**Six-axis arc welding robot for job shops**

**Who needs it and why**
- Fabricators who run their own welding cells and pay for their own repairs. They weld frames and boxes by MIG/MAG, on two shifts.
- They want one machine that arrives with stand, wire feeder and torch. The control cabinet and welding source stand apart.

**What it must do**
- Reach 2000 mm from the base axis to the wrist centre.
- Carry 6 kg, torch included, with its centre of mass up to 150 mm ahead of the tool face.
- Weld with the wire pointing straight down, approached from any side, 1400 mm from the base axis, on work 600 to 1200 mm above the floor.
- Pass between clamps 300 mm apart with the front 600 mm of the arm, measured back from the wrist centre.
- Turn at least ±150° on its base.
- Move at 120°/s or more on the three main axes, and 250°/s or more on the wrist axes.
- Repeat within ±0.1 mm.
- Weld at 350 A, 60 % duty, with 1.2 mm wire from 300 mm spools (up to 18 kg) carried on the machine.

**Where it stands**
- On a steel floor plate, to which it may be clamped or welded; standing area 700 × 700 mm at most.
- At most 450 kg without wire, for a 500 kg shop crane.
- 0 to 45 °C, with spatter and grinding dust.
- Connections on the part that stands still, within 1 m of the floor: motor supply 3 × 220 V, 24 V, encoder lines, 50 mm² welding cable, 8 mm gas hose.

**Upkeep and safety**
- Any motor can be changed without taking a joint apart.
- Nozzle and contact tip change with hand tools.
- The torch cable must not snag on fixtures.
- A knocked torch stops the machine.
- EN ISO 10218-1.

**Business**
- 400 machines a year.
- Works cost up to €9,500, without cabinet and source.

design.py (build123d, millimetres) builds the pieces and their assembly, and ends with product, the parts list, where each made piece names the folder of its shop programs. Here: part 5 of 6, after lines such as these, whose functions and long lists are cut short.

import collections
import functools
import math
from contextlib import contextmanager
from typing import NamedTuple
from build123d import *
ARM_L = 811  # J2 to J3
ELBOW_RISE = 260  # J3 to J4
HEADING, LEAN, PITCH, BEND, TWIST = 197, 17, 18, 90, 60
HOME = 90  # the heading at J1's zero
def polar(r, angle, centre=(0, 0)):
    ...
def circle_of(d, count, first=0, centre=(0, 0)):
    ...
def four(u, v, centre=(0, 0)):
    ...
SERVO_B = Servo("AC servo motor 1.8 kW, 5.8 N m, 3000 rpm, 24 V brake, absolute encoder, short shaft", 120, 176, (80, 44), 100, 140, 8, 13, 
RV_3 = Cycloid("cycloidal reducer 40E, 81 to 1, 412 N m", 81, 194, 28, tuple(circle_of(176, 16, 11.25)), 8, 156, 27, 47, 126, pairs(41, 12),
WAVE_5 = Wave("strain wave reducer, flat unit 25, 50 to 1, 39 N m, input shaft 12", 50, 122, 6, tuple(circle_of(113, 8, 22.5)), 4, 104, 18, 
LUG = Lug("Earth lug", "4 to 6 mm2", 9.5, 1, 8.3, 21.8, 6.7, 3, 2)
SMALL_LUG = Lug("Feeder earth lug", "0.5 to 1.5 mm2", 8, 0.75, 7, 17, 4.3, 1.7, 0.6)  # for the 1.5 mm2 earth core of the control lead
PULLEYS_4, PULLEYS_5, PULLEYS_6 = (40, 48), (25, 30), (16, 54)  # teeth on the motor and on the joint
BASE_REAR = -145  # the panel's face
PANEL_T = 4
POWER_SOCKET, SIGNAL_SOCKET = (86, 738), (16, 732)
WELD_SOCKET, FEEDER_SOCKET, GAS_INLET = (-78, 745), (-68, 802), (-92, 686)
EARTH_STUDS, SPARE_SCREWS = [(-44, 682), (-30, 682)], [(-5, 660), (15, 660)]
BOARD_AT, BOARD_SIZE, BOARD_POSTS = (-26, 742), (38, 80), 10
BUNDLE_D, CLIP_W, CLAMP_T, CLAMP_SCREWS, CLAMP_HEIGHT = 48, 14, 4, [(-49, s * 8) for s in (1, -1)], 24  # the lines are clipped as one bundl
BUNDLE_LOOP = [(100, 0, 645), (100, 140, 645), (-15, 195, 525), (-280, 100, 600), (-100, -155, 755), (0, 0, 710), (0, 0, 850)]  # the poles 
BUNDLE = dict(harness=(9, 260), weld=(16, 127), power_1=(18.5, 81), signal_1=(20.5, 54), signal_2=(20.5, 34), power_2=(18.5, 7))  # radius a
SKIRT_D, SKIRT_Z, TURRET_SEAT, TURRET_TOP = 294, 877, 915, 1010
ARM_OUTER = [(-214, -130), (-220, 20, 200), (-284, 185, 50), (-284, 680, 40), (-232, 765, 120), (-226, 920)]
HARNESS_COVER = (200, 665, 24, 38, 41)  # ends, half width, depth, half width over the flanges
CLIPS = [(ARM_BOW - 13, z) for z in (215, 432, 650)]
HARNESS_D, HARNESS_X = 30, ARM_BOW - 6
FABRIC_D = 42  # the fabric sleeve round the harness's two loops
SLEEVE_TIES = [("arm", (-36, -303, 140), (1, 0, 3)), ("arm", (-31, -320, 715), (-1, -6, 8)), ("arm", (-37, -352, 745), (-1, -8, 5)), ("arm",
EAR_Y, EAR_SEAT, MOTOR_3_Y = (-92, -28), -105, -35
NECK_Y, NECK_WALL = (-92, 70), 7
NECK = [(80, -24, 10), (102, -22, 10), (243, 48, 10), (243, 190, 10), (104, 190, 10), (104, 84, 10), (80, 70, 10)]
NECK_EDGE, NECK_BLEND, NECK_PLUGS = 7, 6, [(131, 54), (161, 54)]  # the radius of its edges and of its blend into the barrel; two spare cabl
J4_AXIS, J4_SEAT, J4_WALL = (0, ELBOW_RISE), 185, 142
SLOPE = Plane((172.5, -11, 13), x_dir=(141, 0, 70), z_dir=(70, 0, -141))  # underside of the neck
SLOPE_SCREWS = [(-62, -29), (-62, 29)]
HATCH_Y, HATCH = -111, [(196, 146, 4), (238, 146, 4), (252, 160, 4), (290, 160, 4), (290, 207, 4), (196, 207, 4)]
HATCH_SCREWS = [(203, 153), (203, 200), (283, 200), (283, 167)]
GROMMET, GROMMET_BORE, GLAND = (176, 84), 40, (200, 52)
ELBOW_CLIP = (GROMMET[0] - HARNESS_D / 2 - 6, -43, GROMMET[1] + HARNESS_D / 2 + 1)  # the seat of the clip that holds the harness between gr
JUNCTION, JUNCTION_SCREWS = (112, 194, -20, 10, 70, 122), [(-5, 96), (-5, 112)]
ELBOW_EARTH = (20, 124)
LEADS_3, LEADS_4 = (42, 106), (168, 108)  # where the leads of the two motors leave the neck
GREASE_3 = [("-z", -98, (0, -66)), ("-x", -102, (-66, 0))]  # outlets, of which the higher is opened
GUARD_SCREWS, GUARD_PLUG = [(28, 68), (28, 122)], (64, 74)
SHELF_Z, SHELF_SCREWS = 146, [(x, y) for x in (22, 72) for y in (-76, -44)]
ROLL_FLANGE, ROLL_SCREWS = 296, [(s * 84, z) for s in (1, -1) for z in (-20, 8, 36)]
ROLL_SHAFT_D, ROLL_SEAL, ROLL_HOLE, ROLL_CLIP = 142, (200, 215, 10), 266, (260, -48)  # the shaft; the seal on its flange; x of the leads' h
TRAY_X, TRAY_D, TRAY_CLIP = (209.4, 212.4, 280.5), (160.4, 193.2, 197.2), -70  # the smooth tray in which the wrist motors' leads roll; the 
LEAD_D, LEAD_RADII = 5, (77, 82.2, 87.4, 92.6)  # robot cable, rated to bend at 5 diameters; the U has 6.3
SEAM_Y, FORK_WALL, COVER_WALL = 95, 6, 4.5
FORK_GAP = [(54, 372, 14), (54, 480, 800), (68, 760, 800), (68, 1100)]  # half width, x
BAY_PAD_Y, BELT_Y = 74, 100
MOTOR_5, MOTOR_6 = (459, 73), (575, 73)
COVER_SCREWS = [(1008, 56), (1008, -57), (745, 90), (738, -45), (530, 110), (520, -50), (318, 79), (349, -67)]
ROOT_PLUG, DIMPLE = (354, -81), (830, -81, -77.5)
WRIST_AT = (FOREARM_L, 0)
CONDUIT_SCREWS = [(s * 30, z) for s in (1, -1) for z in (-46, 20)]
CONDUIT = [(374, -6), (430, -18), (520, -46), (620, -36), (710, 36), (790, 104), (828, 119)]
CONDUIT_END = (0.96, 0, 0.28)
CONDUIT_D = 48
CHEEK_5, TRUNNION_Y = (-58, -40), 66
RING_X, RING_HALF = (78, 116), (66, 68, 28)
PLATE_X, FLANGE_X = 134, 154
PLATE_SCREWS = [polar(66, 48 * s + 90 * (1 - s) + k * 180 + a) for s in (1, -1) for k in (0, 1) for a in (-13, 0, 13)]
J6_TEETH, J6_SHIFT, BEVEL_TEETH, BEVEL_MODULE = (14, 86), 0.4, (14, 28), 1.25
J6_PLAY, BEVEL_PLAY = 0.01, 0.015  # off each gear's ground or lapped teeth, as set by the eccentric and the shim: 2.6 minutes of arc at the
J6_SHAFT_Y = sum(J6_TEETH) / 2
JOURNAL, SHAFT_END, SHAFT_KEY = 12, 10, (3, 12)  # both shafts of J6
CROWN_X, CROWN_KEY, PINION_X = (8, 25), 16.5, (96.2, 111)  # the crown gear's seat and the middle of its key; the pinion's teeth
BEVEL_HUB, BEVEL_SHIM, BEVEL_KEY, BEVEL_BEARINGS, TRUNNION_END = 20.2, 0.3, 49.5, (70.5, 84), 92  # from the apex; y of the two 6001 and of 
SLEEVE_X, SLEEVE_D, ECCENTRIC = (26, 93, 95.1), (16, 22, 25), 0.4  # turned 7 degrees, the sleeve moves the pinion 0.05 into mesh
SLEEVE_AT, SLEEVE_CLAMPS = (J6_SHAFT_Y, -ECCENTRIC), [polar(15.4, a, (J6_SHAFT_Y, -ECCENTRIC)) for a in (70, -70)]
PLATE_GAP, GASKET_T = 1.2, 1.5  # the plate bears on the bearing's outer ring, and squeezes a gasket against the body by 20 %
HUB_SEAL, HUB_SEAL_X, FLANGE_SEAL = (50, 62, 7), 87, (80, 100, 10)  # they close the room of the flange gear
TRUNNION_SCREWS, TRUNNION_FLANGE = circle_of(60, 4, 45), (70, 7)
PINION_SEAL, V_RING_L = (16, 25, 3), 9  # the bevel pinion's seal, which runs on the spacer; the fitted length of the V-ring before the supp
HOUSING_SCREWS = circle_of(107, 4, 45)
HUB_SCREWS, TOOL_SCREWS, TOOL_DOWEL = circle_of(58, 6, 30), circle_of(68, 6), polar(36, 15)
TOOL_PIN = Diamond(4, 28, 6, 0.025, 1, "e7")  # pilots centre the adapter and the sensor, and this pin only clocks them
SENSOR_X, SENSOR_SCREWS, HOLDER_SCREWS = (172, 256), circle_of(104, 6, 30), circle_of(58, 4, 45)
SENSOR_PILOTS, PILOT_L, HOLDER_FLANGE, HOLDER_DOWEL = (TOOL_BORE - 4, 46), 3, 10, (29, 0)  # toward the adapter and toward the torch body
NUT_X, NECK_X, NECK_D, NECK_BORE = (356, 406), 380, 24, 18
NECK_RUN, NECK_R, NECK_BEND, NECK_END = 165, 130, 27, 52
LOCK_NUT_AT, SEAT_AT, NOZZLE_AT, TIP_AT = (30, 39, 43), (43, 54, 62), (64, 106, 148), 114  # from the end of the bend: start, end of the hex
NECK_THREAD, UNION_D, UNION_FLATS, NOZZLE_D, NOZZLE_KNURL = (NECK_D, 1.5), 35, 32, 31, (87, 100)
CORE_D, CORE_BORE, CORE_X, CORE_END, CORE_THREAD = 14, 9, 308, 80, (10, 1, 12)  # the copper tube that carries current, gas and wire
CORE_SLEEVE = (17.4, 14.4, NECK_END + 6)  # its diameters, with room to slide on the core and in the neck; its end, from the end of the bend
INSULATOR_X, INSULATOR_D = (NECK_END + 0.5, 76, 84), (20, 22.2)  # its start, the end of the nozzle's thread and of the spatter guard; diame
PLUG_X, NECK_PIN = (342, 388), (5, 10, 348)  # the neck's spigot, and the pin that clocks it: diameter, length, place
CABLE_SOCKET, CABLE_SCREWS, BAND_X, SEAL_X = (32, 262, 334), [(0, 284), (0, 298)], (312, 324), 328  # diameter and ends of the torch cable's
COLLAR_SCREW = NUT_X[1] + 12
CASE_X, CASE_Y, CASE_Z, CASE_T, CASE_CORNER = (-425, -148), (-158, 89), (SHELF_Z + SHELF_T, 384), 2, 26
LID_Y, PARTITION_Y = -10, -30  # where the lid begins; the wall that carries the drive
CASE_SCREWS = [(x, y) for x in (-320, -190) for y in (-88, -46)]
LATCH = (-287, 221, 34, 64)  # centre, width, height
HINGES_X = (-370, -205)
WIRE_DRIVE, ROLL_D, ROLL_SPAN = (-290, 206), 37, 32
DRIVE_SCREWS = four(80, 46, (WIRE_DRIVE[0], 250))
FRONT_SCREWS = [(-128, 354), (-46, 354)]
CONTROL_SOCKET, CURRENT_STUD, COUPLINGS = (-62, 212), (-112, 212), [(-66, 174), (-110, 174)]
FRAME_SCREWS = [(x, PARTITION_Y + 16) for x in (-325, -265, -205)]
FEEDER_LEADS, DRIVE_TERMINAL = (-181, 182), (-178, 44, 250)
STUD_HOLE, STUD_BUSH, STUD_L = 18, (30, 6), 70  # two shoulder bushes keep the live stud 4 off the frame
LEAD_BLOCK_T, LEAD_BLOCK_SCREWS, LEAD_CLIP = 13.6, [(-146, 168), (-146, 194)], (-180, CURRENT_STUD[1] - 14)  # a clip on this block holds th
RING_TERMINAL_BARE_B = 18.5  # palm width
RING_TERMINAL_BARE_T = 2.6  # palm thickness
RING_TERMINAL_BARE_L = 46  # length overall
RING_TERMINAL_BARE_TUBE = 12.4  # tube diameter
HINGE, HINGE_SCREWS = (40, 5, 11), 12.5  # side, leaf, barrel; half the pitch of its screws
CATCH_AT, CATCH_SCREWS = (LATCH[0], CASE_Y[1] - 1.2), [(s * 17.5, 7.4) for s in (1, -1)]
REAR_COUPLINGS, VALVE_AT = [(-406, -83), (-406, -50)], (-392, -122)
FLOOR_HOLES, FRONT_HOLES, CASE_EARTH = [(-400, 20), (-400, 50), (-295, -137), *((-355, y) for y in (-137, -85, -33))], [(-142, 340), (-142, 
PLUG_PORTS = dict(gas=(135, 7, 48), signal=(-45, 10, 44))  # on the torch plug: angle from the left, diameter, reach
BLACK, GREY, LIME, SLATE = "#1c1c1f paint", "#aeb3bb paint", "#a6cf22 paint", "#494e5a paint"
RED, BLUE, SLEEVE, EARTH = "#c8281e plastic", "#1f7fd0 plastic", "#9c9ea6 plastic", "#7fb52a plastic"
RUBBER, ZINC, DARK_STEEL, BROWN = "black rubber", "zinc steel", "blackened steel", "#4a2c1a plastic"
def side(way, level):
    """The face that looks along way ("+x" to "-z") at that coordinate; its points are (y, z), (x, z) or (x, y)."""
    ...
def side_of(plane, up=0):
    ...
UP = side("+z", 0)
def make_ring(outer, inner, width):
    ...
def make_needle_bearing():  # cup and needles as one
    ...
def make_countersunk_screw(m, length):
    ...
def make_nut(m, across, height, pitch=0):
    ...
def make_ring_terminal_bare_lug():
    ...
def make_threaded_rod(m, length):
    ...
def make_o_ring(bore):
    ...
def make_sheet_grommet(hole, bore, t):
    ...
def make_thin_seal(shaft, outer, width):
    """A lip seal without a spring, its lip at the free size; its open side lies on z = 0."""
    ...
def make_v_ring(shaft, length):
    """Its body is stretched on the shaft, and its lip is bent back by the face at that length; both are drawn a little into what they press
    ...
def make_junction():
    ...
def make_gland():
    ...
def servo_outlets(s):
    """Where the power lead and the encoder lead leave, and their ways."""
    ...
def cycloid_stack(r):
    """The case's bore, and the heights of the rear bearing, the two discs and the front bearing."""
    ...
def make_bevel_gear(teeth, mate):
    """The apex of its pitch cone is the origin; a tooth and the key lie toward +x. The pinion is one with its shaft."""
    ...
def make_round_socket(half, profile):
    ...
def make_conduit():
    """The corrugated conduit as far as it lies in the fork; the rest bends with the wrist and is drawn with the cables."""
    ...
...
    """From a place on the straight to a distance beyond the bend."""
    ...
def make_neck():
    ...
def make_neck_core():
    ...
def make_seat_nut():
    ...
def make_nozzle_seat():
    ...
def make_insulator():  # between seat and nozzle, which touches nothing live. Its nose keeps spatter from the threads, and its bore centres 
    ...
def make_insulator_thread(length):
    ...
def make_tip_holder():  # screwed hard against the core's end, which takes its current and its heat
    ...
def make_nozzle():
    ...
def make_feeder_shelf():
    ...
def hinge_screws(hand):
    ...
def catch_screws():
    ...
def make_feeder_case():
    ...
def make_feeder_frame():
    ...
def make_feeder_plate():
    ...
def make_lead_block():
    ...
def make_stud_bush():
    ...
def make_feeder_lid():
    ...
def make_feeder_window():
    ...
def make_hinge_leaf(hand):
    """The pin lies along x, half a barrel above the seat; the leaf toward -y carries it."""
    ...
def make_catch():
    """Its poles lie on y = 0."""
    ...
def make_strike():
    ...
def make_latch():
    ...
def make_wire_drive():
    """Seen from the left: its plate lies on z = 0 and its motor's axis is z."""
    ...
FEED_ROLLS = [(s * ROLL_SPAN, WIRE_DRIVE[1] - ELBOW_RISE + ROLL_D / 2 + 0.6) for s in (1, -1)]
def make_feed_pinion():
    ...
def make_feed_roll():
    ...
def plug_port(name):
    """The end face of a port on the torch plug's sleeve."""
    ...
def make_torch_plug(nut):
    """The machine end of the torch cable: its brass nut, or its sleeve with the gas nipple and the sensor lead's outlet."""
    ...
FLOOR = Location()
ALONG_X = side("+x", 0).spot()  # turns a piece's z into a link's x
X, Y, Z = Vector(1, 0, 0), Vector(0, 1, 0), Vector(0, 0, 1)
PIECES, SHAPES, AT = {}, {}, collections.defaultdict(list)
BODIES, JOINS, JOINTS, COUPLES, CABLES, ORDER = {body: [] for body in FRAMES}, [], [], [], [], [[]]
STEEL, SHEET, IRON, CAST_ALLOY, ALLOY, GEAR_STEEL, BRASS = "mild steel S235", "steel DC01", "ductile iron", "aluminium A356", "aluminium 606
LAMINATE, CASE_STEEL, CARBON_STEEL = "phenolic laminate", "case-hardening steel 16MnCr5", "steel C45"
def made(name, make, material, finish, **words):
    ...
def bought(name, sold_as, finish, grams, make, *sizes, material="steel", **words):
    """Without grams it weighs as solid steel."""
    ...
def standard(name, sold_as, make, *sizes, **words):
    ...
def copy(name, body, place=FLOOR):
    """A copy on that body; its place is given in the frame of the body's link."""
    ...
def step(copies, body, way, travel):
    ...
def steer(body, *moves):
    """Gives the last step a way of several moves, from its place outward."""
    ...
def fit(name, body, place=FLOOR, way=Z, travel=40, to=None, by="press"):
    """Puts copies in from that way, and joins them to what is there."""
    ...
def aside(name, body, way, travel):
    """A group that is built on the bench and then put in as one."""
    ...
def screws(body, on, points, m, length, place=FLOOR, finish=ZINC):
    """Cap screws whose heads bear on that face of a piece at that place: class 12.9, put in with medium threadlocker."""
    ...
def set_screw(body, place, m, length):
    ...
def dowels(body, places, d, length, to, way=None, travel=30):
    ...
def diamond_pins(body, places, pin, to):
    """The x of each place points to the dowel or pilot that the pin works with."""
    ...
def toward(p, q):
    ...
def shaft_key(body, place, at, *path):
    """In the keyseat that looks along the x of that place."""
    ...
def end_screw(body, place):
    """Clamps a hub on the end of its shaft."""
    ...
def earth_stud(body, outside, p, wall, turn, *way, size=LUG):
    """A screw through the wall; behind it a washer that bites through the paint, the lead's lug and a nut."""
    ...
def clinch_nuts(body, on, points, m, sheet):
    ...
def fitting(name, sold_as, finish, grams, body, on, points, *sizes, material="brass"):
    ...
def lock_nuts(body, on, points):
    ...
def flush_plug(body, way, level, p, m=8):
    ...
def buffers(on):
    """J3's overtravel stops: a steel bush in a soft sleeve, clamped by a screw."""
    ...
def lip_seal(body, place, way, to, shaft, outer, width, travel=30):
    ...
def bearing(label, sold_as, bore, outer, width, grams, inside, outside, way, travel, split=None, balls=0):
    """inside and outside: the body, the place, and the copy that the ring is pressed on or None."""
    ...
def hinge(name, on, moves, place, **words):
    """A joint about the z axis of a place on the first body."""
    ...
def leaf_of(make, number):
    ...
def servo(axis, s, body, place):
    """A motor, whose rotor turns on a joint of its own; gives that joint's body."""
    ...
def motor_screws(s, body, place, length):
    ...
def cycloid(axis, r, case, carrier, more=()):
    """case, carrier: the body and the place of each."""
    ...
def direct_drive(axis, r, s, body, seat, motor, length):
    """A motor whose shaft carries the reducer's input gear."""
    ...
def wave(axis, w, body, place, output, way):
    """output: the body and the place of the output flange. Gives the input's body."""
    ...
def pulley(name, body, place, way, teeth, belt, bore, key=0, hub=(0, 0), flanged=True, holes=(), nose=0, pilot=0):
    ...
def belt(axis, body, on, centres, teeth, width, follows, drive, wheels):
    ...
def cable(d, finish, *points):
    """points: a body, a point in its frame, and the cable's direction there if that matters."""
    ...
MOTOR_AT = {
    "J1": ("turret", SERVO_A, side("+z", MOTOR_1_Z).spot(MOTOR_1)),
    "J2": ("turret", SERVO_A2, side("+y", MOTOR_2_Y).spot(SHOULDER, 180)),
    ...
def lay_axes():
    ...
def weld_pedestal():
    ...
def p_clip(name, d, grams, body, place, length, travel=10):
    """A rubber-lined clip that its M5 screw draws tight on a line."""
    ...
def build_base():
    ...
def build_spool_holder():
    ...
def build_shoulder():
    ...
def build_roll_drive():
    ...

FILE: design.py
def build_elbow():
    seat, pads = side("-y", EAR_SEAT), side("-y", -94)
    with aside("elbow", "elbow", Y, 80):
        fit(made("Elbow", make_elbow, CAST_ALLOY, GREY), "elbow")
        cycloid("J3", RV_3, ("elbow", seat.spot()), ("arm", seat.spot((0, ARM_L))))
        screws("elbow", seat.up(RV_3.flange_t), RV_3.screws, RV_3.m, 40)
        build_roll_drive()
        fit(bought("Junction block", "harness junction block, 8 poles 25 A and 56 poles 10 A, keyed plugs", "black plastic", 160, make_junction, material="PA6"), "elbow")
        steer("elbow", 18 * X, -200 * Z)
        screws("elbow", side("-x", NECK[4][0]), JUNCTION_SCREWS, 4, 16)
        earth_stud("elbow", side("-x", NECK[4][0]), ELBOW_EARTH, NECK_WALL + 1, -90, -200 * Z)
        buffers(seat)
        for port in GREASE_3:
            flush_plug("elbow", *port)
        p_clip("Elbow clip", HARNESS_D, 20, "elbow", side("-z", ELBOW_CLIP[2]).spot(ELBOW_CLIP[:2]), 12, 120)
        grommet = fit(made("Grommet", make_grommet, "acetal (POM)", "black plastic"), "elbow", pads.spot(GROMMET), -Y, 20)
        screws("elbow", pads.up(6), circle_of(66, 3, 30, GROMMET), 4, 12)
        seal = bought("Harness seal", f"slit rubber sealing insert, {HARNESS_D} mm cable in a {GROMMET_BORE} mm bore, 20 long", RUBBER, 14, make_ring, GROMMET_BORE + 2, HARNESS_D, 20, material="rubber NBR")
        fit(seal, "elbow", pads.up(2).spot(GROMMET), -Y, 30, grommet)  # it keeps dust from the junction block
        fit(bought("Cable gland", "cable gland M12 x 1.5", "nickel", 16, make_gland, material="brass"), "elbow", side("+y", NECK_Y[1] + 0.5).spot(GLAND), Y, 15)
        fitting("Blanking plug", "screw plug M20 x 1.5, polyamide, black", "black plastic", 3, "elbow", side("+y", NECK_Y[1] + 0.5), NECK_PLUGS, 20, 6, ((24, 0), (24, 3), (22, 4)), 1.5, material="PA6")
        for name, make, on, points, m in (("Wire hatch", make_wire_hatch, side("-y", HATCH_Y), HATCH_SCREWS, 4), ("Neck plate", make_neck_plate, side_of(SLOPE), SLOPE_SCREWS, 5)):
            fit(made(name, make, SHEET, BLACK), "elbow", FLOOR, on.n, 20)
            screws("elbow", on.up(2), points, m, 2 * m)
        with aside("guard", "elbow", X - 0.5 * Z, 30):
            floor = leaf_of(make_cable_guard, 1)
            fit(made("Cable guard", make_cable_guard, SHEET, BLACK), "elbow")
            fitting("Torch signal plug", "aviation connector 24 mm, 7 poles, socket and plug", "aluminium", 90, "elbow", floor.top(), [GUARD_PLUG], 24, 10, ((32, 0), (32, 4), (26, 4), (26, 10), (31, 10), (31, 26), (25, 28), (25, 48), (16, 56), (16, 66)), 1.5, material="zinc")
            fit(bought("Plug nut", "lock nut M24 x 1.5", "nickel", 12, make_nut, 24, 30, 4, 1.5, material="brass"), "elbow", floor.under().spot(GUARD_PLUG), floor.under().n, 15)
        guard = side("+x", NECK[2][0] + 1.5)
        washer = bought("Guard lock washer", "serrated lock washer M5, DIN 6798", ZINC, 0, make_ring, 10, 5.3, 0.6)
        fit(washer, "elbow", [guard.spot(p) for p in GUARD_SCREWS], X, 10)  # they bite through the paint, and earth the guard
        screws("elbow", guard.up(0.6), GUARD_SCREWS, 5, 10)
    screws("arm", side("-z", cycloid_stack(RV_3)[1]), RV_3.out_screws, RV_3.out_m, 90, seat.spot((0, ARM_L)), DARK_STEEL)
    direct_drive("J3", RV_3, SERVO_B, "elbow", seat.spot(), MOTOR_AT["J3"][2], 25)


PINION_TURN = -math.remainder(TWIST + 180 / J6_TEETH[1], 360 / J6_TEETH[1]) * J6_TEETH[1] / J6_TEETH[0]  # so that its teeth lie in mesh


SPUR_SET = f"matched spur gear set module 1, {J6_TEETH[0]} and {J6_TEETH[1]} teeth, case-hardened, teeth and seats ground after hardening, ISO 1328 grade 4, backlash {2 * J6_PLAY}"
BEVEL_SET = f"lapped bevel gear set module {BEVEL_MODULE}, {BEVEL_TEETH[0]} and {BEVEL_TEETH[1]} teeth, case-hardened, backlash {2 * BEVEL_PLAY}"


def build_wrist():
    body, axle = fit(made("Wrist body", make_wrist_body, CAST_ALLOY, GREY), "wrist"), side("+x", 0).spot((J6_SHAFT_Y, 0), PINION_TURN)
    shaft, (x0, _, x2) = hinge("J6 pinion", "wrist", "J6 pinion", axle * Pos(0, 0, 60)), SLEEVE_X
    with aside("eccentric sleeve", "wrist", X, 110):
        sleeve = fit(made("Eccentric sleeve", make_eccentric_sleeve, GEAR_STEEL, "steel"), "wrist", side("+x", 0).spot(SLEEVE_AT))
        needles = bought("Needle bearing", "drawn cup needle bearing HK1210, 12 x 16 x 10", "steel", 5, make_needle_bearing)
        for x, way in ((x0 + 0.5, -X), (x2 - 10.5, X)):
            fit(needles, "wrist", axle * Pos(0, 0, x), way, 15, sleeve)
    clamps = side("+x", x2)
    fit(standard("Washer M4", "ISO7089 M4", make_ring, 9, 4.3, 0.8), "wrist", [clamps.spot(p) for p in SLEEVE_CLAMPS], X, 30)
    screws("wrist", clamps.up(0.8), SLEEVE_CLAMPS, 4, 8)  # they lock the sleeve by its collar once the mesh is set
    thrust = bought("Thrust washer", "thrust washer 12 x 20 x 1, PTFE on bronze", "bronze", 2, make_ring, 20, JOURNAL + 0.1, 1, material="phosphor bronze")
    with aside("J6 pinion", "wrist", X, 130):
        pinion = fit(bought("Pinion shaft", f"pinion shaft of a {SPUR_SET}", "steel", None, make_pinion_shaft, material=CASE_STEEL), shaft, axle)
        fit(thrust, shaft, axle * Pos(0, 0, PINION_X[0] - 1.05), -X, 95)
    fit(thrust, shaft, axle * Pos(0, 0, CROWN_X[1]))
    steer("wrist", -20 * X, 70 * Y)
    shaft_key(shaft, axle, CROWN_KEY, -14 * X, 70 * Y)
    fit(bought("Crown gear", f"crown gear of a {BEVEL_SET}", "steel", None, make_bevel_gear, *BEVEL_TEETH[::-1]), shaft, axle)
    steer("wrist", -18 * X, 70 * Y)
    end_screw(shaft, axle * side("-z", CROWN_X[0] - 0.3).spot())
    flush_plug("wrist", "-x", -36, (J6_SHAFT_Y, 0), 10)
    lip_seal("wrist", side("-x", HUB_SEAL_X + HUB_SEAL[2]).spot(), X, body, *HUB_SEAL, 40)
    with aside("tool flange", "wrist", X, 60):
        gear = fit(bought("Flange gear", f"hollow wheel of a {SPUR_SET}", "steel", None, make_flange_gear, material=CASE_STEEL), "flange", ALONG_X)
        place = ALONG_X * Pos(0, 0, RING_X[1] - 3)
        bearing("Flange bearing", "crossed roller bearing 70 x 100 x 13", 70, 100, 13, 350, ("flange", place, None), ("wrist", place, None), X, 30)
        with aside("pinned flange", "flange", X, 20):  # the pin is pressed in while the flange lies on the press's table
            tool = fit(made("Tool flange", make_tool_flange, GEAR_STEEL, DARK_STEEL), "flange", ALONG_X)
            diamond_pins("flange", [side("+x", FLANGE_X - TOOL_PIN.shank).spot(TOOL_DOWEL, toward(TOOL_DOWEL, (0, 0)))], TOOL_PIN, tool)
        screws("flange", side("+x", FLANGE_X - 7), HUB_SCREWS, 5, 28)
    fit(made("Plate gasket", make_plate_gasket, "rubber", RUBBER), "wrist", side("+x", RING_X[1] + (PLATE_GAP - GASKET_T) / 2).spot(), X, 60)
    plate = fit(made("Wrist plate", make_wrist_plate, ALLOY, BLACK), "wrist", ALONG_X, X, 60)
    screws("wrist", side("+x", PLATE_X - 4.5), PLATE_SCREWS, 5, 25)
    lip_seal("wrist", side("+x", FLANGE_X - 4.5 - FLANGE_SEAL[2]).spot(), X, plate, *FLANGE_SEAL)
    COUPLES.append({"follows": "J6 pinion", "drive": "J6", "ratio": -J6_TEETH[1] / J6_TEETH[0], "between": [pinion, gear]})


def build_wrist_drives():
    right, left, apex = side("+y", -80), side("+y", 84), side("+y", J6_SHAFT_Y).spot((0, 0), 180 / BEVEL_TEETH[0] - 2 * PINION_TURN)
    shaft_5 = wave("J5", WAVE_5, "forearm", right.spot(WRIST_AT), ("wrist", right.spot()), -Y)
    screws("forearm", side("-z", -WAVE_5.flange_t), WAVE_5.screws, WAVE_5.m, 12, right.spot(WRIST_AT))
    screws("wrist", side("+y", CHEEK_5[1] + 0.5), WAVE_5.out_screws, WAVE_5.out_m, 25)
    shaft_6 = hinge("J6 input", "wrist", "J6 input", apex * Pos(0, 0, 34))
    with aside("trunnion", "wrist", Y, 70):
        trunnion = fit(made("Trunnion", make_trunnion, GEAR_STEEL, "steel"), "wrist", side("+y", TRUNNION_Y).spot())
        inner, outer = (side("+y", y).spot() for y in BEVEL_BEARINGS)
        bevel_bearing = lambda place, way: bearing("Bevel bearing", "sealed deep groove ball bearing 6001-2RS, 12 x 28 x 8", JOURNAL, 28, 8, 22, (shaft_6, place, "Bevel pinion-1"), ("wrist", place, trunnion), way, 45, 17.1)
        seal = bought("Pinion seal", "sealing ring G {} x {} x {} NBR".format(*PINION_SEAL), RUBBER, 1.5, make_thin_seal, *PINION_SEAL, material="rubber NBR")
        fit(seal, "wrist", inner * Pos(0, 0, 9), Y, 20, trunnion)
        bevel_bearing(inner, -Y)
        with aside("bevel pinion", "wrist", -Y, 60):
            bevel = fit(bought("Bevel pinion", f"pinion shaft of a {BEVEL_SET}", "steel", None, make_bevel_gear, *BEVEL_TEETH), shaft_6, apex)
            fit(bought("Bevel shim", "shim ring DIN 988, 12 x 16, chosen from 0.1 to 0.5 to set the mesh", "steel", 0, make_ring, 16, JOURNAL + 0.1, BEVEL_SHIM), shaft_6, apex * Pos(0, 0, BEVEL_HUB), Y, 45)
        fit(made("Bearing spacer", make_bearing_spacer, GEAR_STEEL, "steel"), shaft_6, inner * Pos(0, 0, 8), Y, 35)
        bevel_bearing(outer, Y)
        v_ring = bought("Trunnion seal", f"V-ring V-{TRUNNION_FLANGE[0]}A, NBR", RUBBER, 9, make_v_ring, TRUNNION_FLANGE[0], V_RING_L, material="rubber NBR")
        fit(v_ring, "wrist", side("+y", TRUNNION_Y).spot(), Y, 40, trunnion)
    screws("wrist", side("+y", TRUNNION_Y + TRUNNION_FLANGE[1]), TRUNNION_SCREWS, 4, 16)
    COUPLES.append({"follows": "J6 input", "drive": "J6 pinion", "ratio": -BEVEL_TEETH[1] / BEVEL_TEETH[0], "between": [bevel, "Crown gear-1"]})
    with aside("support bearing", "forearm", Y, 60):
        housing = fit(made("Bearing housing", make_bearing_housing, ALLOY, "aluminium"), "forearm", left.spot(WRIST_AT))
        bearing("Support bearing", "sealed deep groove ball bearing 6810-2RS, 50 x 65 x 7", 50, 65, 7, 52, ("wrist", left.up(-5).spot(), trunnion), ("forearm", left.up(-5).spot(WRIST_AT), housing), -Y, 30)
    screws("forearm", UP.up(4), HOUSING_SCREWS, 4, 10, left.spot(WRIST_AT))
    shaft_key(shaft_6, apex, BEVEL_KEY, 30 * Y)
    large = {
        "J5": pulley("J5 pulley", shaft_5, side("+y", -BELT_Y).spot(WRIST_AT), -Y, PULLEYS_5[1], 9, WAVE_5.shaft, 4, (26, 8)),
        "J6": pulley("J6 pulley", shaft_6, apex * Pos(0, 0, BELT_Y - J6_SHAFT_Y) * Rot(180, 0, 0), Y, PULLEYS_6[1], 9, SHAFT_END, SHAFT_KEY[0], nose=1),
    }
    end_screw(shaft_6, apex * Pos(0, 0, BELT_Y - J6_SHAFT_Y + 7))
    for axis, way, hand, centre, teeth in (("J5", "-y", -1, MOTOR_5, PULLEYS_5), ("J6", "+y", 1, MOTOR_6, PULLEYS_6)):
        _, s, motor = MOTOR_AT[axis]
        seat = side(way, hand * BAY_PAD_Y)
        with aside(f"{axis} motor", "forearm", seat.n, 170):
            rotor = servo(axis, s, "forearm", motor)
            fit(made("Motor plate", make_motor_plate, STEEL, ZINC), "forearm", seat.spot(centre, 90 + 90 * hand), seat.n, 40)
            motor_screws(s, "forearm", motor, 12)
            small = pulley(f"{axis} motor pulley", rotor, motor * Rot(180, 0, 0) * Pos(0, 0, BELT_Y - BAY_PAD_Y), seat.n, teeth[0], 9, s.shaft, s.key, (24, 10))
        fit(standard("Washer M5", "ISO7089 M5", make_ring, 10, 5.3, 1), "forearm", [seat.up(5).spot(p) for p in tension_screws(centre)], seat.n, 30)
        screws("forearm", seat.up(6), tension_screws(centre), 5, 14)
        belt(axis, "forearm", side(way, hand * BELT_Y), (centre, WRIST_AT), teeth, 9, f"{axis} motor", f"{axis} input", [small, large[axis]])


def build_forearm():
    fit(made("Forearm", make_forearm, CAST_ALLOY, GREY), "forearm", FLOOR, X, 30)
    for hand in (1, -1):  # while the bays are empty, so that a driver lies along them
        screws("forearm", side("+x", ROLL_FLANGE + 22), [p for p in ROLL_SCREWS if hand * p[0] > 0], 8, 35)
        steer("forearm", 37 * X, 60 * hand * Y)
    plate = fit(made("Conduit plate", make_conduit_plate, SHEET, BLACK), "forearm", FLOOR, X, 20)
    screws("forearm", side("+x", FORK_GAP[0][1] + 2), CONDUIT_SCREWS, 4, 8)
    with aside("wrist", "forearm", X, 200):
        build_wrist()
    build_wrist_drives()
    for name, make, seam in (("Left cover", make_left_cover, side("+y", SEAM_Y)), ("Right cover", make_right_cover, side("-y", -SEAM_Y))):
        fit(made(name, make, CAST_ALLOY, LIME), "forearm")
        steer("forearm", 18 * seam.n, 14 * X, 60 * seam.n)
        screws("forearm", seam.up(5), COVER_SCREWS, 4, 12)
    flush_plug("forearm", "-z", ROOT_PLUG[1], (ROOT_PLUG[0], 0))
    conduit = copy(bought("Conduit", "corrugated conduit PA12, NW 40, with snap-in collar", "black plastic", 150, make_conduit, material="PA12", flexible=True), "forearm")
    ORDER[-1].append({"put": [conduit], "in_place": "threaded"})
    JOINS.append([conduit, plate, "press"])  # its bead snaps in behind the plate


def build_torch():
    part = lambda name, make, material, finish, travel, to=None, by="solder": fit(made(name, make, material, finish), "flange", ALONG_X, X, travel, to, by)
    end, (pin, pin_l, pin_x) = ALONG_X * NECK_OUT, NECK_PIN
    tip_part = lambda name, make, material, finish, travel: fit(made(name, make, material, finish), "flange", end, Plane(end).z_dir, travel)
    part("Torch adapter", make_torch_adapter, ALLOY, "aluminium", 30)
    screws("flange", side("+x", SENSOR_X[0] - 7), TOOL_SCREWS, 5, 18)
    fit(bought("Collision sensor", "hollow torch collision sensor, 24 V break contact", BLACK, 950, make_collision_sensor, material="aluminium"), "flange", ALONG_X, X, 20)
    screws("flange", side("+x", SENSOR_X[0] + 8), SENSOR_SCREWS, 5, 18)
    with aside("torch body", "flange", X, 20):
        body = part("Torch body", make_torch_body, LAMINATE, BROWN, 0)
        dowels("flange", [side("+x", SENSOR_X[1] - 6).spot(HOLDER_DOWEL)], 4, 16, body, -X)
        dowels("flange", [ALONG_X * side("+y", 11).spot((0, pin_x))], pin, pin_l, body)
        sold_as = f"torch cable's end socket 400 A, crimped on and insulated outside, with contact band and O-ring for a {CORE_D} mm tube"
        socket = bought("Cable socket", sold_as, "black plastic", 260, make_cable_socket, material="brass")
        band = bought("Contact band", sold_as, "silver", 2, make_ring, CORE_D + 1, CORE_D - 0.2, BAND_X[1] - BAND_X[0], material="copper", flexible=True)
        seal = bought("Socket seal", sold_as, RUBBER, 0.3, make_o_ring, CORE_D - 0.8, material="rubber FKM")
        step([copy(name, "flange", ALONG_X * Pos(0, 0, x)) for name, x in ((socket, 0), (band, BAND_X[0]), (seal, SEAL_X))], "flange", -X, 90)
        screws("flange", side("+y", 20), CABLE_SCREWS, 5, 10, ALONG_X)
    screws("flange", side("+x", SENSOR_X[1] + HOLDER_FLANGE), HOLDER_SCREWS, 5, 18)
    part("Boot", make_boot, "rubber", RUBBER, 230, body, "press")  # stretched on by hand
    with aside("torch neck", "flange", X, 90):
        plug = part("Neck plug", make_neck_plug, BRASS, "brass", 0)
        part("Neck nut", make_neck_nut, ALLOY, BLACK, 70)
        part("Neck collar", make_neck_collar, BRASS, "brass", 20)  # it and the nut are slid away from the flame, and it is fixed last
        neck = part("Neck", make_neck, "brass C260", "brass", 55, plug)  # silver-brazed with a torch while it is straight and empty
        # Sleeve and core are slid along the neck while all three are straight; one stroke then bends them together, which locks them
        sleeve = bought("Core sleeve", "silicone glass sleeving {} x {}, 250 C, 4 kV".format(*CORE_SLEEVE), "white plastic", 36, make_neck_tube, *CORE_SLEEVE[:2], CABLE_SOCKET[2] + 2, CORE_SLEEVE[2], material="silicone")
        for name, host in ((sleeve, neck), (made("Neck core", make_neck_core, "copper", "copper"), f"{sleeve}-1")):
            ORDER[-1].append({"put": [copy(name, "flange", ALONG_X)], "along": host})
        set_screw("flange", ALONG_X * side("+y", NECK_D / 2 + 10).spot((0, COLLAR_SCREW)), 4, 10)
        tip_part("Seat nut", make_seat_nut, BRASS, "brass", 55)
        tip_part("Nozzle seat", make_nozzle_seat, BRASS, "brass", 45)
        sold_as = "nozzle insulator with spatter guard for a 350 A torch: glass-bonded mica, 450 C, moulded into two brass threads M{} x {}".format(*NECK_THREAD)
        threads = (("rear", side("-z", SEAT_AT[2]), SEAT_AT[2] - INSULATOR_X[0]), ("front", UP.up(NOZZLE_AT[0]), INSULATOR_X[1] - NOZZLE_AT[0]))
        parts = [copy(bought(f"Insulator {name} thread", sold_as, "brass", length, make_insulator_thread, length, material="brass"), "flange", end * on.spot()) for name, on, length in threads]
        step([copy(bought("Insulator", sold_as, "#b9b4a8 plastic", 16, make_insulator, material="mica ceramic"), "flange", end), *parts], "flange", Plane(end).z_dir, 35)
        tip_part("Tip holder", make_tip_holder, BRASS, "brass", 20)
        fit(bought("Contact tip", "contact tip M6 for 1.2 mm wire, CuCrZr", "copper", 12, make_contact_tip, material="copper"), "flange", end * Pos(0, 0, TIP_AT), Plane(end).z_dir, 15)
        tip_part("Nozzle", make_nozzle, "copper", "nickel", 90)

def build_wire_drive():
    front, back, wall = side("+x", CASE_X[1]), side("-x", CASE_X[1] - CASE_T), side("+y", PARTITION_Y)
    sold_as, place = "four-roll wire drive on an insulating plate, 24 V 80 W worm gearbox motor with encoder", wall.spot(WIRE_DRIVE)
    frame = fit(made("Feeder frame", make_feeder_frame, SHEET, BLACK), "elbow")
    for on, points, m in ((back, FRONT_SCREWS + LEAD_BLOCK_SCREWS, 4), (back, four(13, 13, CONTROL_SOCKET), 3), (side("+z", CASE_Z[0] + 2 * CASE_T), FRAME_SCREWS, 6)):
        clinch_nuts("elbow", on, points, m, frame)
    grommet = bought("Lead grommet", "rubber grommet for a 25 mm hole, 25 x 19, 2 mm panel", RUBBER, 3, make_sheet_grommet, 25, 19, CASE_T, material="rubber", flexible=True)
    fit(grommet, "elbow", wall.spot(FEEDER_LEADS), Y, 10)
    pinion = copy(bought("Feed pinion", sold_as, "steel", None, make_feed_pinion), hinge("wire feed", "elbow", "feed pinion", place * Pos(0, 0, 5)), place)
    parts = [copy(bought("Wire drive", sold_as, "#5a5c60 paint", 3200, make_wire_drive, material="aluminium"), "elbow", place), pinion]
    for number, p in enumerate(FEED_ROLLS, 1):
        parts.append(copy(bought("Feed roll", sold_as, "steel", None, make_feed_roll), hinge(f"feed roll {number}", "elbow", f"feed roll {number}", place * Pos(*p, 24)), place * Pos(*p)))
        COUPLES.append({"follows": f"feed roll {number}", "drive": "wire feed", "ratio": -0.88, "between": [parts[-1], pinion], "unit": True})
    step(parts, "elbow", Y, 200)
    screws("elbow", wall.up(10), DRIVE_SCREWS, 4, 16)
    fit(standard("Nut M4", "ISO4032 M4", make_nut, 4, 7, 3.2), "elbow", [side("-y", PARTITION_Y - CASE_T).spot(p) for p in DRIVE_SCREWS], -Y, 10)
    fit(made("Feeder plate", make_feeder_plate, "aluminium 5052-H32", "aluminium"), "elbow", FLOOR, X, 10)
    screws("elbow", front.up(1), FRONT_SCREWS, 4, 6)
    fit(bought("Control socket", "round panel socket, 12 poles 5 A, with plug", "aluminium", 90, make_round_socket, 13, ((24, 0), (24, 8), (29, 8), (29, 24), (22, 26), (22, 44)), material="zinc"), "elbow", front.spot(CONTROL_SOCKET), X, 25)
    screws("elbow", front.up(3), four(13, 13, CONTROL_SOCKET), 3, 8)
    current_terminal(front, back)
    couplings(front, COUPLINGS)
    lock_nuts("elbow", back, COUPLINGS)


def couplings(on, points):
    for p, colour, finish in zip(points, ("Red", "Blue"), (RED, BLUE)):
        fitting(f"{colour} coupling", f"quick coupling NW5, {colour.lower()} sleeve", finish, 35, "elbow", on, [p], 10, 10, ((15, 0), (15, 8), (19, 8), (19, 26), (13, 28)))


def weld_lugs():
    """Where the three lugs of the welding lead lie: outside on the stud, inside on it, and on the wire drive."""
    rise = STUD_BUSH[1] + 2 + 8.4
    return side("+x", CASE_X[1] + rise).spot(CURRENT_STUD, 180), side("-x", CASE_X[1] - CASE_T - rise).spot(CURRENT_STUD, 25), side("-x", DRIVE_TERMINAL[0]).spot(DRIVE_TERMINAL[1:], 135)


def current_terminal(*faces):
    """A brass stud in two bushes; on each side one nut clamps the bush, and a second the lug, over a spring washer."""
    washer, nut = standard("Washer M10", "ISO7089 M10", make_ring, 20, 10.5, 2), standard("Brass nut M10", "ISO4032 M10", make_nut, 10, 16, 8.4, finish="brass", material="brass")
    lug, palm = bought("Weld lug", "bare ring terminal 50 mm2, M10", "tin", 16.5, make_ring_terminal_bare_lug, material="copper, tinned"), RING_TERMINAL_BARE_T
    small = bought("Lug washer", "small washer M10, ISO 7092, 10.5 x 18 x 1.6", ZINC, 0, make_ring, 18, 10.5, 1.6)
    spring = bought("Lug spring washer", "spring lock washer M10, DIN 7980, 10.2 x 16 x 2.5, drawn flat", ZINC, 0, make_ring, 16, 10.2, 2.5)
    for on in faces:
        fit(made("Stud bush", make_stud_bush, LAMINATE, BROWN), "elbow", on.spot(CURRENT_STUD), on.n, 5)
    fit(bought("Current stud", f"threaded stud M10 x {STUD_L}, DIN 976, brass", "brass", 38, make_threaded_rod, 10, STUD_L, material="brass"), "elbow", faces[0].up(-(STUD_L + CASE_T) / 2).spot(CURRENT_STUD), X, 50)
    for on, place in zip(faces, weld_lugs()):
        for name, up in ((washer, -10.4), (nut, -8.4), (lug, 0), (small, palm), (spring, palm + 1.6), (nut, palm + 4.1)):
            fit(name, "elbow", place * Pos(0, 0, up), on.n, 20 - up)
    place = weld_lugs()[2]
    fit(lug, "elbow", place, -X, 5)
    fit(spring, "elbow", place * Pos(0, 0, palm), -X, 5)
    screws("elbow", UP.up(palm + 2.5), [(0, 0)], 10, 16, place)


def weld_lead_clamp():
    front = side("+x", CASE_X[1])
    with aside("lead block", "elbow", -Y, 70):
        fit(made("Lead block", make_lead_block, "acetal (POM)", "black plastic"), "elbow", Pos(CASE_X[1], 0, 0))
        p_clip("Weld lead clip", 16, 12, "elbow", front.up(LEAD_BLOCK_T).spot(LEAD_CLIP, 90), 25)
        fit(standard("Washer M5", "ISO7089 M5", make_ring, 10, 5.3, 1), "elbow", front.back(0).spot(LEAD_CLIP), -X, 15)
        fit(standard("Nut M5", "ISO4032 M5", make_nut, 5, 8, 4.7), "elbow", front.back(1).spot(LEAD_CLIP), -X, 15)
    screws("elbow", front.up(LEAD_BLOCK_T), LEAD_BLOCK_SCREWS, 4, 20)


def build_feeder():
    under, floor, pin = side("-z", CASE_Z[0]), side("+z", CASE_Z[0] + CASE_T), Pos(0, LID_Y, CASE_Z[1])
    roof, catch = side("-z", CASE_Z[1] - CASE_T), floor.spot(CATCH_AT, 180)
    fit(made("Feeder shelf", make_feeder_shelf, STEEL, BLACK), "elbow", FLOOR, -X, 120)
    screws("elbow", side("+z", CASE_Z[0]), SHELF_SCREWS, 8, 25)
    with aside("feeder case", "elbow", Z, 30):
        case = fit(made("Feeder case", make_feeder_case, SHEET, BLACK), "elbow")
        clinch_nuts("elbow", roof, hinge_screws(-1), 4, case)
        clinch_nuts("elbow", under, catch_screws(), 3, case)
        clinch_nuts("elbow", floor, CASE_SCREWS, 6, case)
        earth_stud("elbow", side("-y", CASE_Y[0]), CASE_EARTH, CASE_T, 0, size=SMALL_LUG)
        couplings(under, REAR_COUPLINGS)  # for the coolant of a water-cooled torch; this one is air-cooled
        lock_nuts("elbow", floor, REAR_COUPLINGS)
        fitting("Gas valve", "solenoid gas valve 24 V 6 W", "black plastic", 160, "elbow", floor, [VALVE_AT], 10, 10, ((22, 0), (22, 16), (32, 16), (32, 52)))
        steer("elbow", 14 * Z, 30 * X, 260 * Y)
        lock_nuts("elbow", under, [VALVE_AT])
    screws("elbow", side("-z", SHELF_Z), CASE_SCREWS, 6, 18)
    steer("elbow", -100 * Z)
    with aside("wire drive", "elbow", Y, 0):
        build_wire_drive()
    steer("elbow", 280 * Y)
    screws("elbow", side("-z", SHELF_Z), FRAME_SCREWS, 6, 18)
    steer("elbow", -100 * Z)
    weld_lead_clamp()
    fit(bought("Lid catch", "magnetic catch 46 x 14, 4 kg", "white plastic", 14, make_catch, material="ABS"), "elbow", catch, Z, 20)
    screws("elbow", floor.up(3), catch_screws(), 3, 8)
    lid = hinge("feeder lid", "elbow", "feeder lid", pin * side("+x", LATCH[0]).spot((0, HINGE[2] / 2)), range=[0, 100], holds_by=["Case leaf-1", "Lid leaf-1"])
    with aside("feeder lid", "elbow", Y + Z, 60):
        sheet = fit(made("Feeder lid", make_feeder_lid, "aluminium 5052-H32", "#b9b9bc paint"), lid)
        clinch_nuts(lid, roof, hinge_screws(1), 4, sheet)
        fit(bought("Catch strike", "strike plate 40 x 12, self-adhesive", ZINC, 4, make_strike), lid, catch, -Y, 10, sheet, "glue")
        fit(made("Feeder window", make_feeder_window, "acrylic", "#3c3f48 plastic"), lid, [Pos(LATCH[0], CASE_Y[1] - 1, 0) * Rot(0, 0, turn) * Pos(0, 1, 0) for turn in (0, 180)], -Y, 10, sheet, "glue")
        fit(bought("Lid pull", "snap-in flush pull", "black plastic", 12, make_latch, material="PA6"), lid, side("+y", CASE_Y[1] + CASE_T).spot(LATCH[:2], 180), Y, 25, sheet, "snap")
    for x in HINGES_X:
        step([copy(bought(name, "torque hinge 40 x 40, 1.2 N m, countersunk for M4 on 25 x 25", BLACK, 32, make_hinge_leaf, hand, material="zinc"), body, pin * Pos(x, 0, 0)) for name, hand, body in (("Case leaf", -1, "elbow"), ("Lid leaf", 1, lid))], "elbow", Z, 15)
    for body, hand in (("elbow", -1), (lid, 1)):
        fit(standard("Countersunk screw M4x10", "ISO10642 M4x10", make_countersunk_screw, 4, 10, finish=DARK_STEEL), body, [Pos(*p, CASE_Z[1] + HINGE[1]) for p in hinge_screws(hand)], Z, 12)
    plug = "torch cable plug, Euro connector 400 A, with its own gas nipple and sensor lead"
    step([copy(bought(name, plug, finish, grams, make_torch_plug, nut, material=material), "elbow", side("+x", CASE_X[1]).spot(J4_AXIS)) for name, nut, finish, grams, material in (("Torch plug nut", True, "brass", 450, "brass"), ("Torch plug sleeve", False, "black plastic", 400, "PA6"))], "elbow", X, 20)
    steer("elbow", 14 * X, 160 * Z)


# ================================================================ Cables
def outlet(axis, k):
    """The end of a motor's power lead (0) or encoder lead (1), and the straight stretch before it."""
    body, s, place = MOTOR_AT[axis]
    p, way = map(Vector, servo_outlets(s)[k])
    end, before = ((place * Pos(p + way * run)).position for run in (0, 14))
    return (body, before, end - before), (body, end, end - before)


def lug_mouth(k, out=0, way=-1):
    """A point of the welding lead that far before a lug's barrel, running into it or (way = 1) out of it."""
    place = weld_lugs()[k]
    return "elbow", (place * Pos(RING_TERMINAL_BARE_L - RING_TERMINAL_BARE_B / 2 + out, 0, RING_TERMINAL_BARE_TUBE / 2)).position, way * Plane(place).x_dir


@functools.cache
def loop_of(line):
    path, (r, angle), across, steps, points = Edge.make_bezier(*BUNDLE_LOOP), BUNDLE[line], X, 96, []
    free = path.length + TURRET_TOP + CLAMP_HEIGHT - CLIP_W / 2 - BUNDLE_LOOP[-1][2]
    for share in (k / steps for k in range(steps, -1, -1)):
        along = path % share
        across = (across - along * across.dot(along)).normalized()
        points.insert(0, side_of(Plane(path @ share, x_dir=across, z_dir=along)).at(polar(r, angle + HOME + (HEADING - HOME) * share * path.length / free)))
    return [("base", points[0] - CLIP_W * Y, Y), ("base", points[0], Y), *(("base", points[k], points[min(k + 1, steps)] - points[k - 1]) for k in range(8, steps + 1, 8))]


def riser(d, finish, start, line, *on):
    """A cable from the back of the panel through both clips, with the loop and the tube between them, and on from there."""
    clip = [("turret", (*polar(*BUNDLE[line]), TURRET_TOP + CLAMP_HEIGHT + s * CLIP_W / 2), Z) for s in (-1, 1)]
    cable(d, finish, ("base", start, Y), *loop_of(line), *clip, *on)


def lay_base_cables():
    back, hood = BASE_REAR - PANEL_T + 14, BASE_REAR - PANEL_T - 111
    power, signal = (lambda up, at=at: (at[0], back, at[1] + up) for at in (POWER_SOCKET, SIGNAL_SOCKET))
    for d, (x, z), way in ((23, POWER_SOCKET, [(108, -332, 650), (118, -348, 489), (156, -365, 322), (229, -420, 136), (335, -500, 14)]), (20, SIGNAL_SOCKET, [(38, -330, 640), (47, -346, 429), (68, -380, 207), (120, -440, 56), (195, -530, 12)])):
        cable(d, "#26272b plastic", ("base", (x, hood, z), -Y), *(("base", p) for p in way))
    board = (BOARD_AT[0], BASE_REAR + BOARD_POSTS + 8, BOARD_AT[1] + 28)
    cable(3, RED, ("base", board, Y), ("base", (-6, -110, 770)), ("base", signal(33), -Y))
    cable(4, EARTH, ("base", power(-34), Y), ("base", (46, BASE_REAR + 22, EARTH_STUDS[1][1])), ("base", (EARTH_STUDS[1][0] + LUG.end, BASE_REAR + 3.5, EARTH_STUDS[1][1]), -X))
    for finish, start in ((RUBBER, (FEEDER_SOCKET[0], back - 2, FEEDER_SOCKET[1])), (RUBBER, signal(-12)), (BLUE, (GAS_INLET[0], back - 2, GAS_INLET[1]))):  # these join the harness
        cable(8, finish, ("base", start, Y), loop_of("harness")[0])
    riser(11, RUBBER, power(24), "power_1", ("turret", (0, -6, 1120)), ("turret", (0, -52, 1205), Z), *outlet("J1", 0))
    riser(7, RUBBER, signal(24), "signal_1", ("turret", (22, 36, 1076)), ("turret", (56, 50, 1124)), ("turret", (88, 58, 1220)), ("turret", (86, 68, 1270)), *outlet("J1", 1))
    riser(11, RUBBER, power(8), "power_2", ("turret", (28, 34, 1080)), ("turret", (70, 50, 1078)), ("turret", (122, 74, 1026)), ("turret", (150, 150, 968)), *outlet("J2", 0))
    riser(7, RUBBER, signal(8), "signal_2", ("turret", (34, 42, 1066)), ("turret", (76, 58, 1062)), ("turret", (98, 120, 1044)), ("turret", (94, 226, 1062)), *outlet("J2", 1))
    z0, z1, _, depth, _ = HARNESS_COVER
    inside, outside = ARM_OUTER[2][0] - depth / 2, ARM_OUTER[2][0] - depth - 10.5
    along = lambda x, y: [("arm", (x, y, z), Z) for z in (z0, z1)]
    tied = lambda *ties: [(body, Vector(at) + run * Vector(way).normalized(), way) for body, at, way in ties for run in (-4, 4)]
    shoulder = [("turret", (-26, -90, 1112), (-1, -6, -1)), ("turret", (-24, -180, 1050)), ("turret", (20, -272, 1062)), ("arm", (-62, inside, 62)), *tied(SLEEVE_TIES[0])]
    elbow = [*tied(*SLEEVE_TIES[1:4]), ("arm", (-15, -446, 837), (5, 2, 8)), *tied(SLEEVE_TIES[4]), ("elbow", (GROMMET[0], -122, GROMMET[1]), Y)]
    riser(HARNESS_D, SLEEVE, power(-16), "harness", *shoulder, *along(HARNESS_X, inside), *elbow, *(("elbow", (GROMMET[0], y, GROMMET[1]), Y) for y in (ELBOW_CLIP[1], JUNCTION[2])))
    for loop in (shoulder, elbow):
        cable(FABRIC_D, SLEEVE, *loop)
    tie = bought("Sleeve tie", "cable tie, 4.8 wide, black; its head is simplified", "black plastic", 1, make_ring, FABRIC_D + 2.4, FABRIC_D, 4.8, material="PA6")
    for body, p, way in SLEEVE_TIES:
        ORDER[-1].append({"put": [copy(tie, body, Location(Plane(p, z_dir=way)) * Pos(0, 0, -2.4))], "in_place": "tied"})
    riser(16, RUBBER, (WELD_SOCKET[0], back + 12, WELD_SOCKET[1]), "weld", ("turret", (-66, -40, 1106)), ("turret", (-92, -170, 1040)), ("turret", (-40, -300, 1050)), ("arm", (-70, outside - 6, 50)), *along(CLIPS[0][0] + 14, outside), ("arm", (-30, -368, 716), (-3, -8, 4)), ("arm", (-70, -440, 760), (-5, -4, 8)), ("arm", (-104, -425, 870)), ("elbow", (-116, -327, 158)), lug_mouth(0, 40), lug_mouth(0))


def lay_elbow_cables():
    x1, left, wall = JUNCTION[1], JUNCTION[3], NECK[4][0]
    for k, d in enumerate((7, 5)):
        y, z, apart = *LEADS_3, 9 * k - 4
        cable(d, RUBBER, ("elbow", (140, left, z + apart), Y), ("elbow", (wall + 8, y, z + apart), -X), ("elbow", (wall - 4, y, z + apart), -X), ("elbow", (50, 14 + 30 * k, 104 + apart)), ("elbow", (6, 2 + 86 * k, 80 + 10 * k)), *outlet("J3", k))
        x, z = LEADS_4
        cable(d, RUBBER, ("elbow", (x + apart, left, z), Y), ("elbow", (x + apart, NECK_Y[1] + 4, z), Y), *([("elbow", (156, 130, 146))], [("elbow", (200, 112, 134)), ("elbow", (228, 140, 158))])[k], *outlet("J4", k))
    cable(4, EARTH, ("elbow", (132, left, 78), Y), ("elbow", (wall + NECK_WALL + 4.5, ELBOW_EARTH[0], ELBOW_EARTH[1] - LUG.end), Z))
    plug = leaf_of(make_cable_guard, 1).top()
    cable(6.5, RUBBER, ("elbow", (186, left, 78), Y), ("elbow", (GLAND[0], NECK_Y[1] - 10, GLAND[1]), Y), ("elbow", (GLAND[0], NECK_Y[1] + 24, GLAND[1]), Y), ("elbow", (200, 180, 46)), ("elbow", (192, 226, 10), -Z), ("elbow", (174, 204, -8)), ("elbow", plug.at(GUARD_PLUG, 66), -plug.n))
    front = lambda p, out, way: ("elbow", (CASE_X[1] + out, *p), way)
    cable(8, RUBBER, ("elbow", (150, left, 116), Y), ("elbow", (wall + 8, LEADS_3[0] + 6, LEADS_3[1]), -X), ("elbow", (wall - 4, LEADS_3[0] + 6, LEADS_3[1]), -X), ("elbow", (50, 40, 150)), ("elbow", (-20, -30, 206)), front(CONTROL_SOCKET, 44, -X))
    hose = [("elbow", (GROMMET[0], JUNCTION[2] - 9, GROMMET[1]), Z), ("elbow", (166, -16, 132)), ("elbow", (146, 24, 128)), *(("elbow", (x, LEADS_3[0] - 6.6, LEADS_3[1]), -X) for x in (wall + 8, wall - 4))]  # it leaves the harness between clip and plug
    cable(8, BLUE, *hose, *(("elbow", p) for p in ((30, 56, 132), (-40, 66, 104), (-104, 68, 66), (-136, 62, 96), (-102, 52, 136), (-52, 26, 178), (-60, -90, 180))), front(COUPLINGS[1], 28, -X))
    gas, signal = (Plane(side("+x", CASE_X[1]).spot(J4_AXIS) * Location(plug_port(name))) for name in PLUG_PORTS)
    cable(7, RED, front(COUPLINGS[0], 28, X), ("elbow", (-76, -84, 236)), ("elbow", (-62, -104, 310)), ("elbow", (-40, -76, 332)), ("elbow", gas.origin, -gas.z_dir))
    cable(5, RUBBER, ("elbow", signal.origin, signal.z_dir), ("elbow", (10, 76, 180)), ("elbow", (100, 100, 134), X), ("elbow", plug.at(GUARD_PLUG, -10), plug.n))  # the sensor's pair
    motor = WIRE_DRIVE[0] + 32
    cable(6, RUBBER, front(CONTROL_SOCKET, -12, -X), ("elbow", (motor, -90, WIRE_DRIVE[1]), -X))
    cable(4, RUBBER, front(CONTROL_SOCKET, -12, -X), ("elbow", (-240, -110, 256)), ("elbow", (-340, -120, 256)), ("elbow", (*VALVE_AT, CASE_Z[0] + CASE_T + 52), -Z))
    cable(2.5, EARTH, front(CONTROL_SOCKET, -12, -X), ("elbow", (-236, -138, 190)), ("elbow", (CASE_EARTH[0] + SMALL_LUG.end, CASE_Y[0] + CASE_T + 0.5 + SMALL_LUG.rise, CASE_EARTH[1]), -X))
    cable(12, RUBBER, lug_mouth(1, way=1), ("elbow", (FEEDER_LEADS[0], PARTITION_Y - 1, FEEDER_LEADS[1]), Y), lug_mouth(2))
    low, port = CASE_Z[0] + CASE_T + 10, VALVE_AT[0] + 9
    for p, finish, y in zip(COUPLINGS, (RED, BLUE), (VALVE_AT[1] + 6, VALVE_AT[1] - 6)):  # to the valve and back, under the motor
        cable(6, finish, front(p, -10, -X), *(("elbow", (x, y, low), -X) for x in (-240, port)))
    for number, (axis, k) in enumerate((("J5", 0), ("J5", 1), ("J6", 0), ("J6", 1))):
        hand, (u, v), r, rear, front = (-1, 1)[axis == "J6"], four(2.5, 2.5)[number], LEAD_RADII[number], TRAY_X[1] + LEAD_D / 2, TRAY_X[2] - LEAD_D / 2
        bend = (front - rear) / 2  # a U round the roll shaft, which rolls 75 degrees each way
        lap = lambda body, x, radius, angle, way: (body, (x, *polar(radius, angle, J4_AXIS if body == "elbow" else (0, 0))), (0, *polar(way, angle + 90)))
        loop = [lap("elbow", rear, r, a, 1) for a in (TRAY_CLIP - 8, TRAY_CLIP + 8, -15, 35)] + [("elbow", (rear + bend, *polar(r, 35 + math.degrees(bend / r), J4_AXIS)), X)]
        loop += [lap("forearm", front, r, a, -1) for a in (35, 10)] + [lap("forearm", ROLL_CLIP[0] + 12 + u, ROLL_SHAFT_D / 2 + 7 + v, ROLL_CLIP[1] + a, -1) for a in (6, -6)]
        bay = [("forearm", (396, hand * 82, 36 + 8 * k), X), *[("forearm", (500, 86, 46 + 8 * k), X)] * (hand > 0)]
        tunnel = [("forearm", (MOTOR_5[0] - 38 if hand < 0 else MOTOR_6[0] - 38, hand * 20, 56), -hand * Y)] * k
        cable(LEAD_D, RUBBER, ("elbow", (x1, 6 * number - 14, 104), X), ("elbow", (221, 6 * number - 44, 146), Z), *loop, ("forearm", (ROLL_HOLE + 3 + u, *polar(80 + v, -72))), ("forearm", (ROLL_HOLE + u, v + 2, -71), 2 * Z - Y), ("forearm", (ROLL_HOLE + u, v, -56), Z), ("forearm", (294, hand * (30 + 3 * k), -26 + 6 * k)), ("forearm", (344 + u, hand * 46, 24 + v), hand * Y), ("forearm", (344 + u, hand * 62, 24 + v), hand * Y), *bay, *tunnel, *outlet(axis, k))


def lay_torch_cable():
    (x, z), *run, end = CONDUIT
    fork = lambda y: [*(("elbow", (u, y, ELBOW_RISE), X) for u in (CASE_X[1] + 190, J4_SEAT + 60)), ("forearm", (x, y, z), X), *(("forearm", (u, y, v)) for u, v in run)]
    bow = lambda y: [("forearm", (end[0], y, end[1]), CONDUIT_END), ("wrist", (0, y, 0), X)]
    cable(28, RUBBER, *fork(0), *bow(0), ("flange", (CABLE_SOCKET[1], 0, 0), X))
    core = [("flange", (ALONG_X * NECK_OUT * Pos(0, 0, z)).position, Plane(ALONG_X * NECK_OUT).z_dir) for z in (0, TIP_AT - 8)]
    cable(4, "steel", *(("flange", (u, 0, 0), X) for u in (CABLE_SOCKET[1], NECK_X + NECK_RUN)), *core)  # the wire's liner, which comes on out of the cable; the gas flows round it
    cable(3, RUBBER, *fork(16), *bow(16), ("flange", (SENSOR_X[0] - PILOT_L, *polar(19.4, -TWIST)), X))  # the sensor's pair
    cable(CONDUIT_D - 2, "black plastic", *bow(0), ("wrist", (RING_X[0] + 6, 0, 0), X))  # the length of conduit that bends with the wrist


def build_robot():
    for stage in (lay_axes, weld_pedestal, build_base, build_spool_holder, build_shoulder, build_elbow, build_forearm, build_torch, build_feeder, lay_base_cables, lay_elbow_cables, lay_torch_cable):
        stage()


def drive(axis, rated, peak, speed, **words):
    return {"joint": axis, "by": [f"{axis} motor stator-1", f"{axis} motor rotor-1"], "rated": rated, "peak": peak, "speed": speed, "brake": True, **words}


if __name__ == "__main__":
    build_robot()
    assembly = Compound(children=[
        *[place * make_pedestal_foot() for place in AT["Pedestal foot"]],  # Pedestal foot
        *[place * make_pedestal_column() for place in AT["Pedestal column"]],  # Pedestal column
        *[place * make_gusset() for place in AT["Gusset"]],  # Gusset
        *[place * make_pedestal_top() for place in AT["Pedestal top"]],  # Pedestal top
        *[place * make_base() for place in AT["Base"]],  # Base
        *[place * make_cable_tube() for place in AT["Cable tube"]],  # Cable tube
        *[place * SHAPES["Screw M4x12"] for place in AT["Screw M4x12"]],  # Screw M4x12
        *[place * make_seal_ring() for place in AT["Seal ring"]],  # Seal ring
        *[place * SHAPES["Shaft seal 220"] for place in AT["Shaft seal 220"]],  # Shaft seal 220
        *[place * SHAPES["Screw M6x14"] for place in AT["Screw M6x14"]],  # Screw M6x14
        *[place * SHAPES["Dowel 10x24"] for place in AT["Dowel 10x24"]],  # Dowel 10x24
        *[place * make_turret_stop() for place in AT["Turret stop"]],  # Turret stop
        *[place * SHAPES["Black screw M12x30"] for place in AT["Black screw M12x30"]],  # Black screw M12x30
        *[place * SHAPES["Stop pad"] for place in AT["Stop pad"]],  # Stop pad
        *[place * SHAPES["Harness clip"] for place in AT["Harness clip"]],  # Harness clip
        *[place * SHAPES["Screw M5x12"] for place in AT["Screw M5x12"]],  # Screw M5x12
        *[place * make_turret() for place in AT["Turret"]],  # Turret
        *[place * SHAPES["Shaft seal 70"] for place in AT["Shaft seal 70"]],  # Shaft seal 70
        *[place * SHAPES["Centre bearing inner ring"] for place in AT["Centre bearing inner ring"]],  # Centre bearing inner ring
        *[place * SHAPES["Centre bearing outer ring"] for place in AT["Centre bearing outer ring"]],  # Centre bearing outer ring
        *[place * SHAPES["O-ring 220"] for place in AT["O-ring 220"]],  # O-ring 220
        *[place * SHAPES["J1 reducer input gear"] for place in AT["J1 reducer input gear"]],  # J1 reducer input gear
        *[place * SHAPES["J1 reducer case"] for place in AT["J1 reducer case"]],  # J1 reducer case
        *[place * SHAPES["J1 reducer carrier"] for place in AT["J1 reducer carrier"]],  # J1 reducer carrier
        *[place * SHAPES["J1 reducer bearing"] for place in AT["J1 reducer bearing"]],  # J1 reducer bearing
        *[place * SHAPES["J1 reducer disc"] for place in AT["J1 reducer disc"]],  # J1 reducer disc
        *[place * SHAPES["J1 reducer crank"] for place in AT["J1 reducer crank"]],  # J1 reducer crank
        *[place * make_centre_gear() for place in AT["Centre gear"]],  # Centre gear
        *[place * SHAPES["Screw M6x25"] for place in AT["Screw M6x25"]],  # Screw M6x25
        *[place * SHAPES["Screw M10x40"] for place in AT["Screw M10x40"]],  # Screw M10x40
        *[place * SHAPES["O-ring 130"] for place in AT["O-ring 130"]],  # O-ring 130
        *[place * SHAPES["J1 motor frame"] for place in AT["J1 motor frame"]],  # J1 motor frame
        *[place * SHAPES["J1 motor stator"] for place in AT["J1 motor stator"]],  # J1 motor stator
        *[place * SHAPES["J1 motor rotor"] for place in AT["J1 motor rotor"]],  # J1 motor rotor
        *[place * SHAPES["J1 motor brake"] for place in AT["J1 motor brake"]],  # J1 motor brake
        *[place * SHAPES["J1 motor encoder"] for place in AT["J1 motor encoder"]],  # J1 motor encoder
        *[place * SHAPES["J1 motor cap"] for place in AT["J1 motor cap"]],  # J1 motor cap
        *[place * SHAPES["J1 motor power plug"] for place in AT["J1 motor power plug"]],  # J1 motor power plug
        *[place * SHAPES["J1 motor encoder plug"] for place in AT["J1 motor encoder plug"]],  # J1 motor encoder plug
        *[place * SHAPES["J1 motor bearing"] for place in AT["J1 motor bearing"]],  # J1 motor bearing
        *[place * make_turret_pinion() for place in AT["Turret pinion"]],  # Turret pinion
        *[place * make_pinion_washer() for place in AT["Pinion washer"]],  # Pinion washer
        *[place * SHAPES["Screw M8x35"] for place in AT["Screw M8x35"]],  # Screw M8x35
        *[place * SHAPES["Screw M10x30"] for place in AT["Screw M10x30"]],  # Screw M10x30
        *[place * SHAPES["Eye bolt"] for place in AT["Eye bolt"]],  # Eye bolt
        *[place * make_harness_bracket() for place in AT["Harness bracket"]],  # Harness bracket
        *[place * SHAPES["Screw M5x8"] for place in AT["Screw M5x8"]],  # Screw M5x8
        *[place * make_stop_post() for place in AT["Stop post"]],  # Stop post
        *[place * SHAPES["Buffer sleeve"] for place in AT["Buffer sleeve"]],  # Buffer sleeve
        *[place * SHAPES["Screw M8x65"] for place in AT["Screw M8x65"]],  # Screw M8x65
        *[place * SHAPES["Flush plug"] for place in AT["Flush plug"]],  # Flush plug
        *[place * SHAPES["Grease plug"] for place in AT["Grease plug"]],  # Grease plug
        *[place * SHAPES["Screw M12x35"] for place in AT["Screw M12x35"]],  # Screw M12x35
        *[place * make_connector_panel() for place in AT["Connector panel"]],  # Connector panel
        *[place * make_name_plate() for place in AT["Name plate"]],  # Name plate
        *[place * SHAPES["Screw M3x5"] for place in AT["Screw M3x5"]],  # Screw M3x5
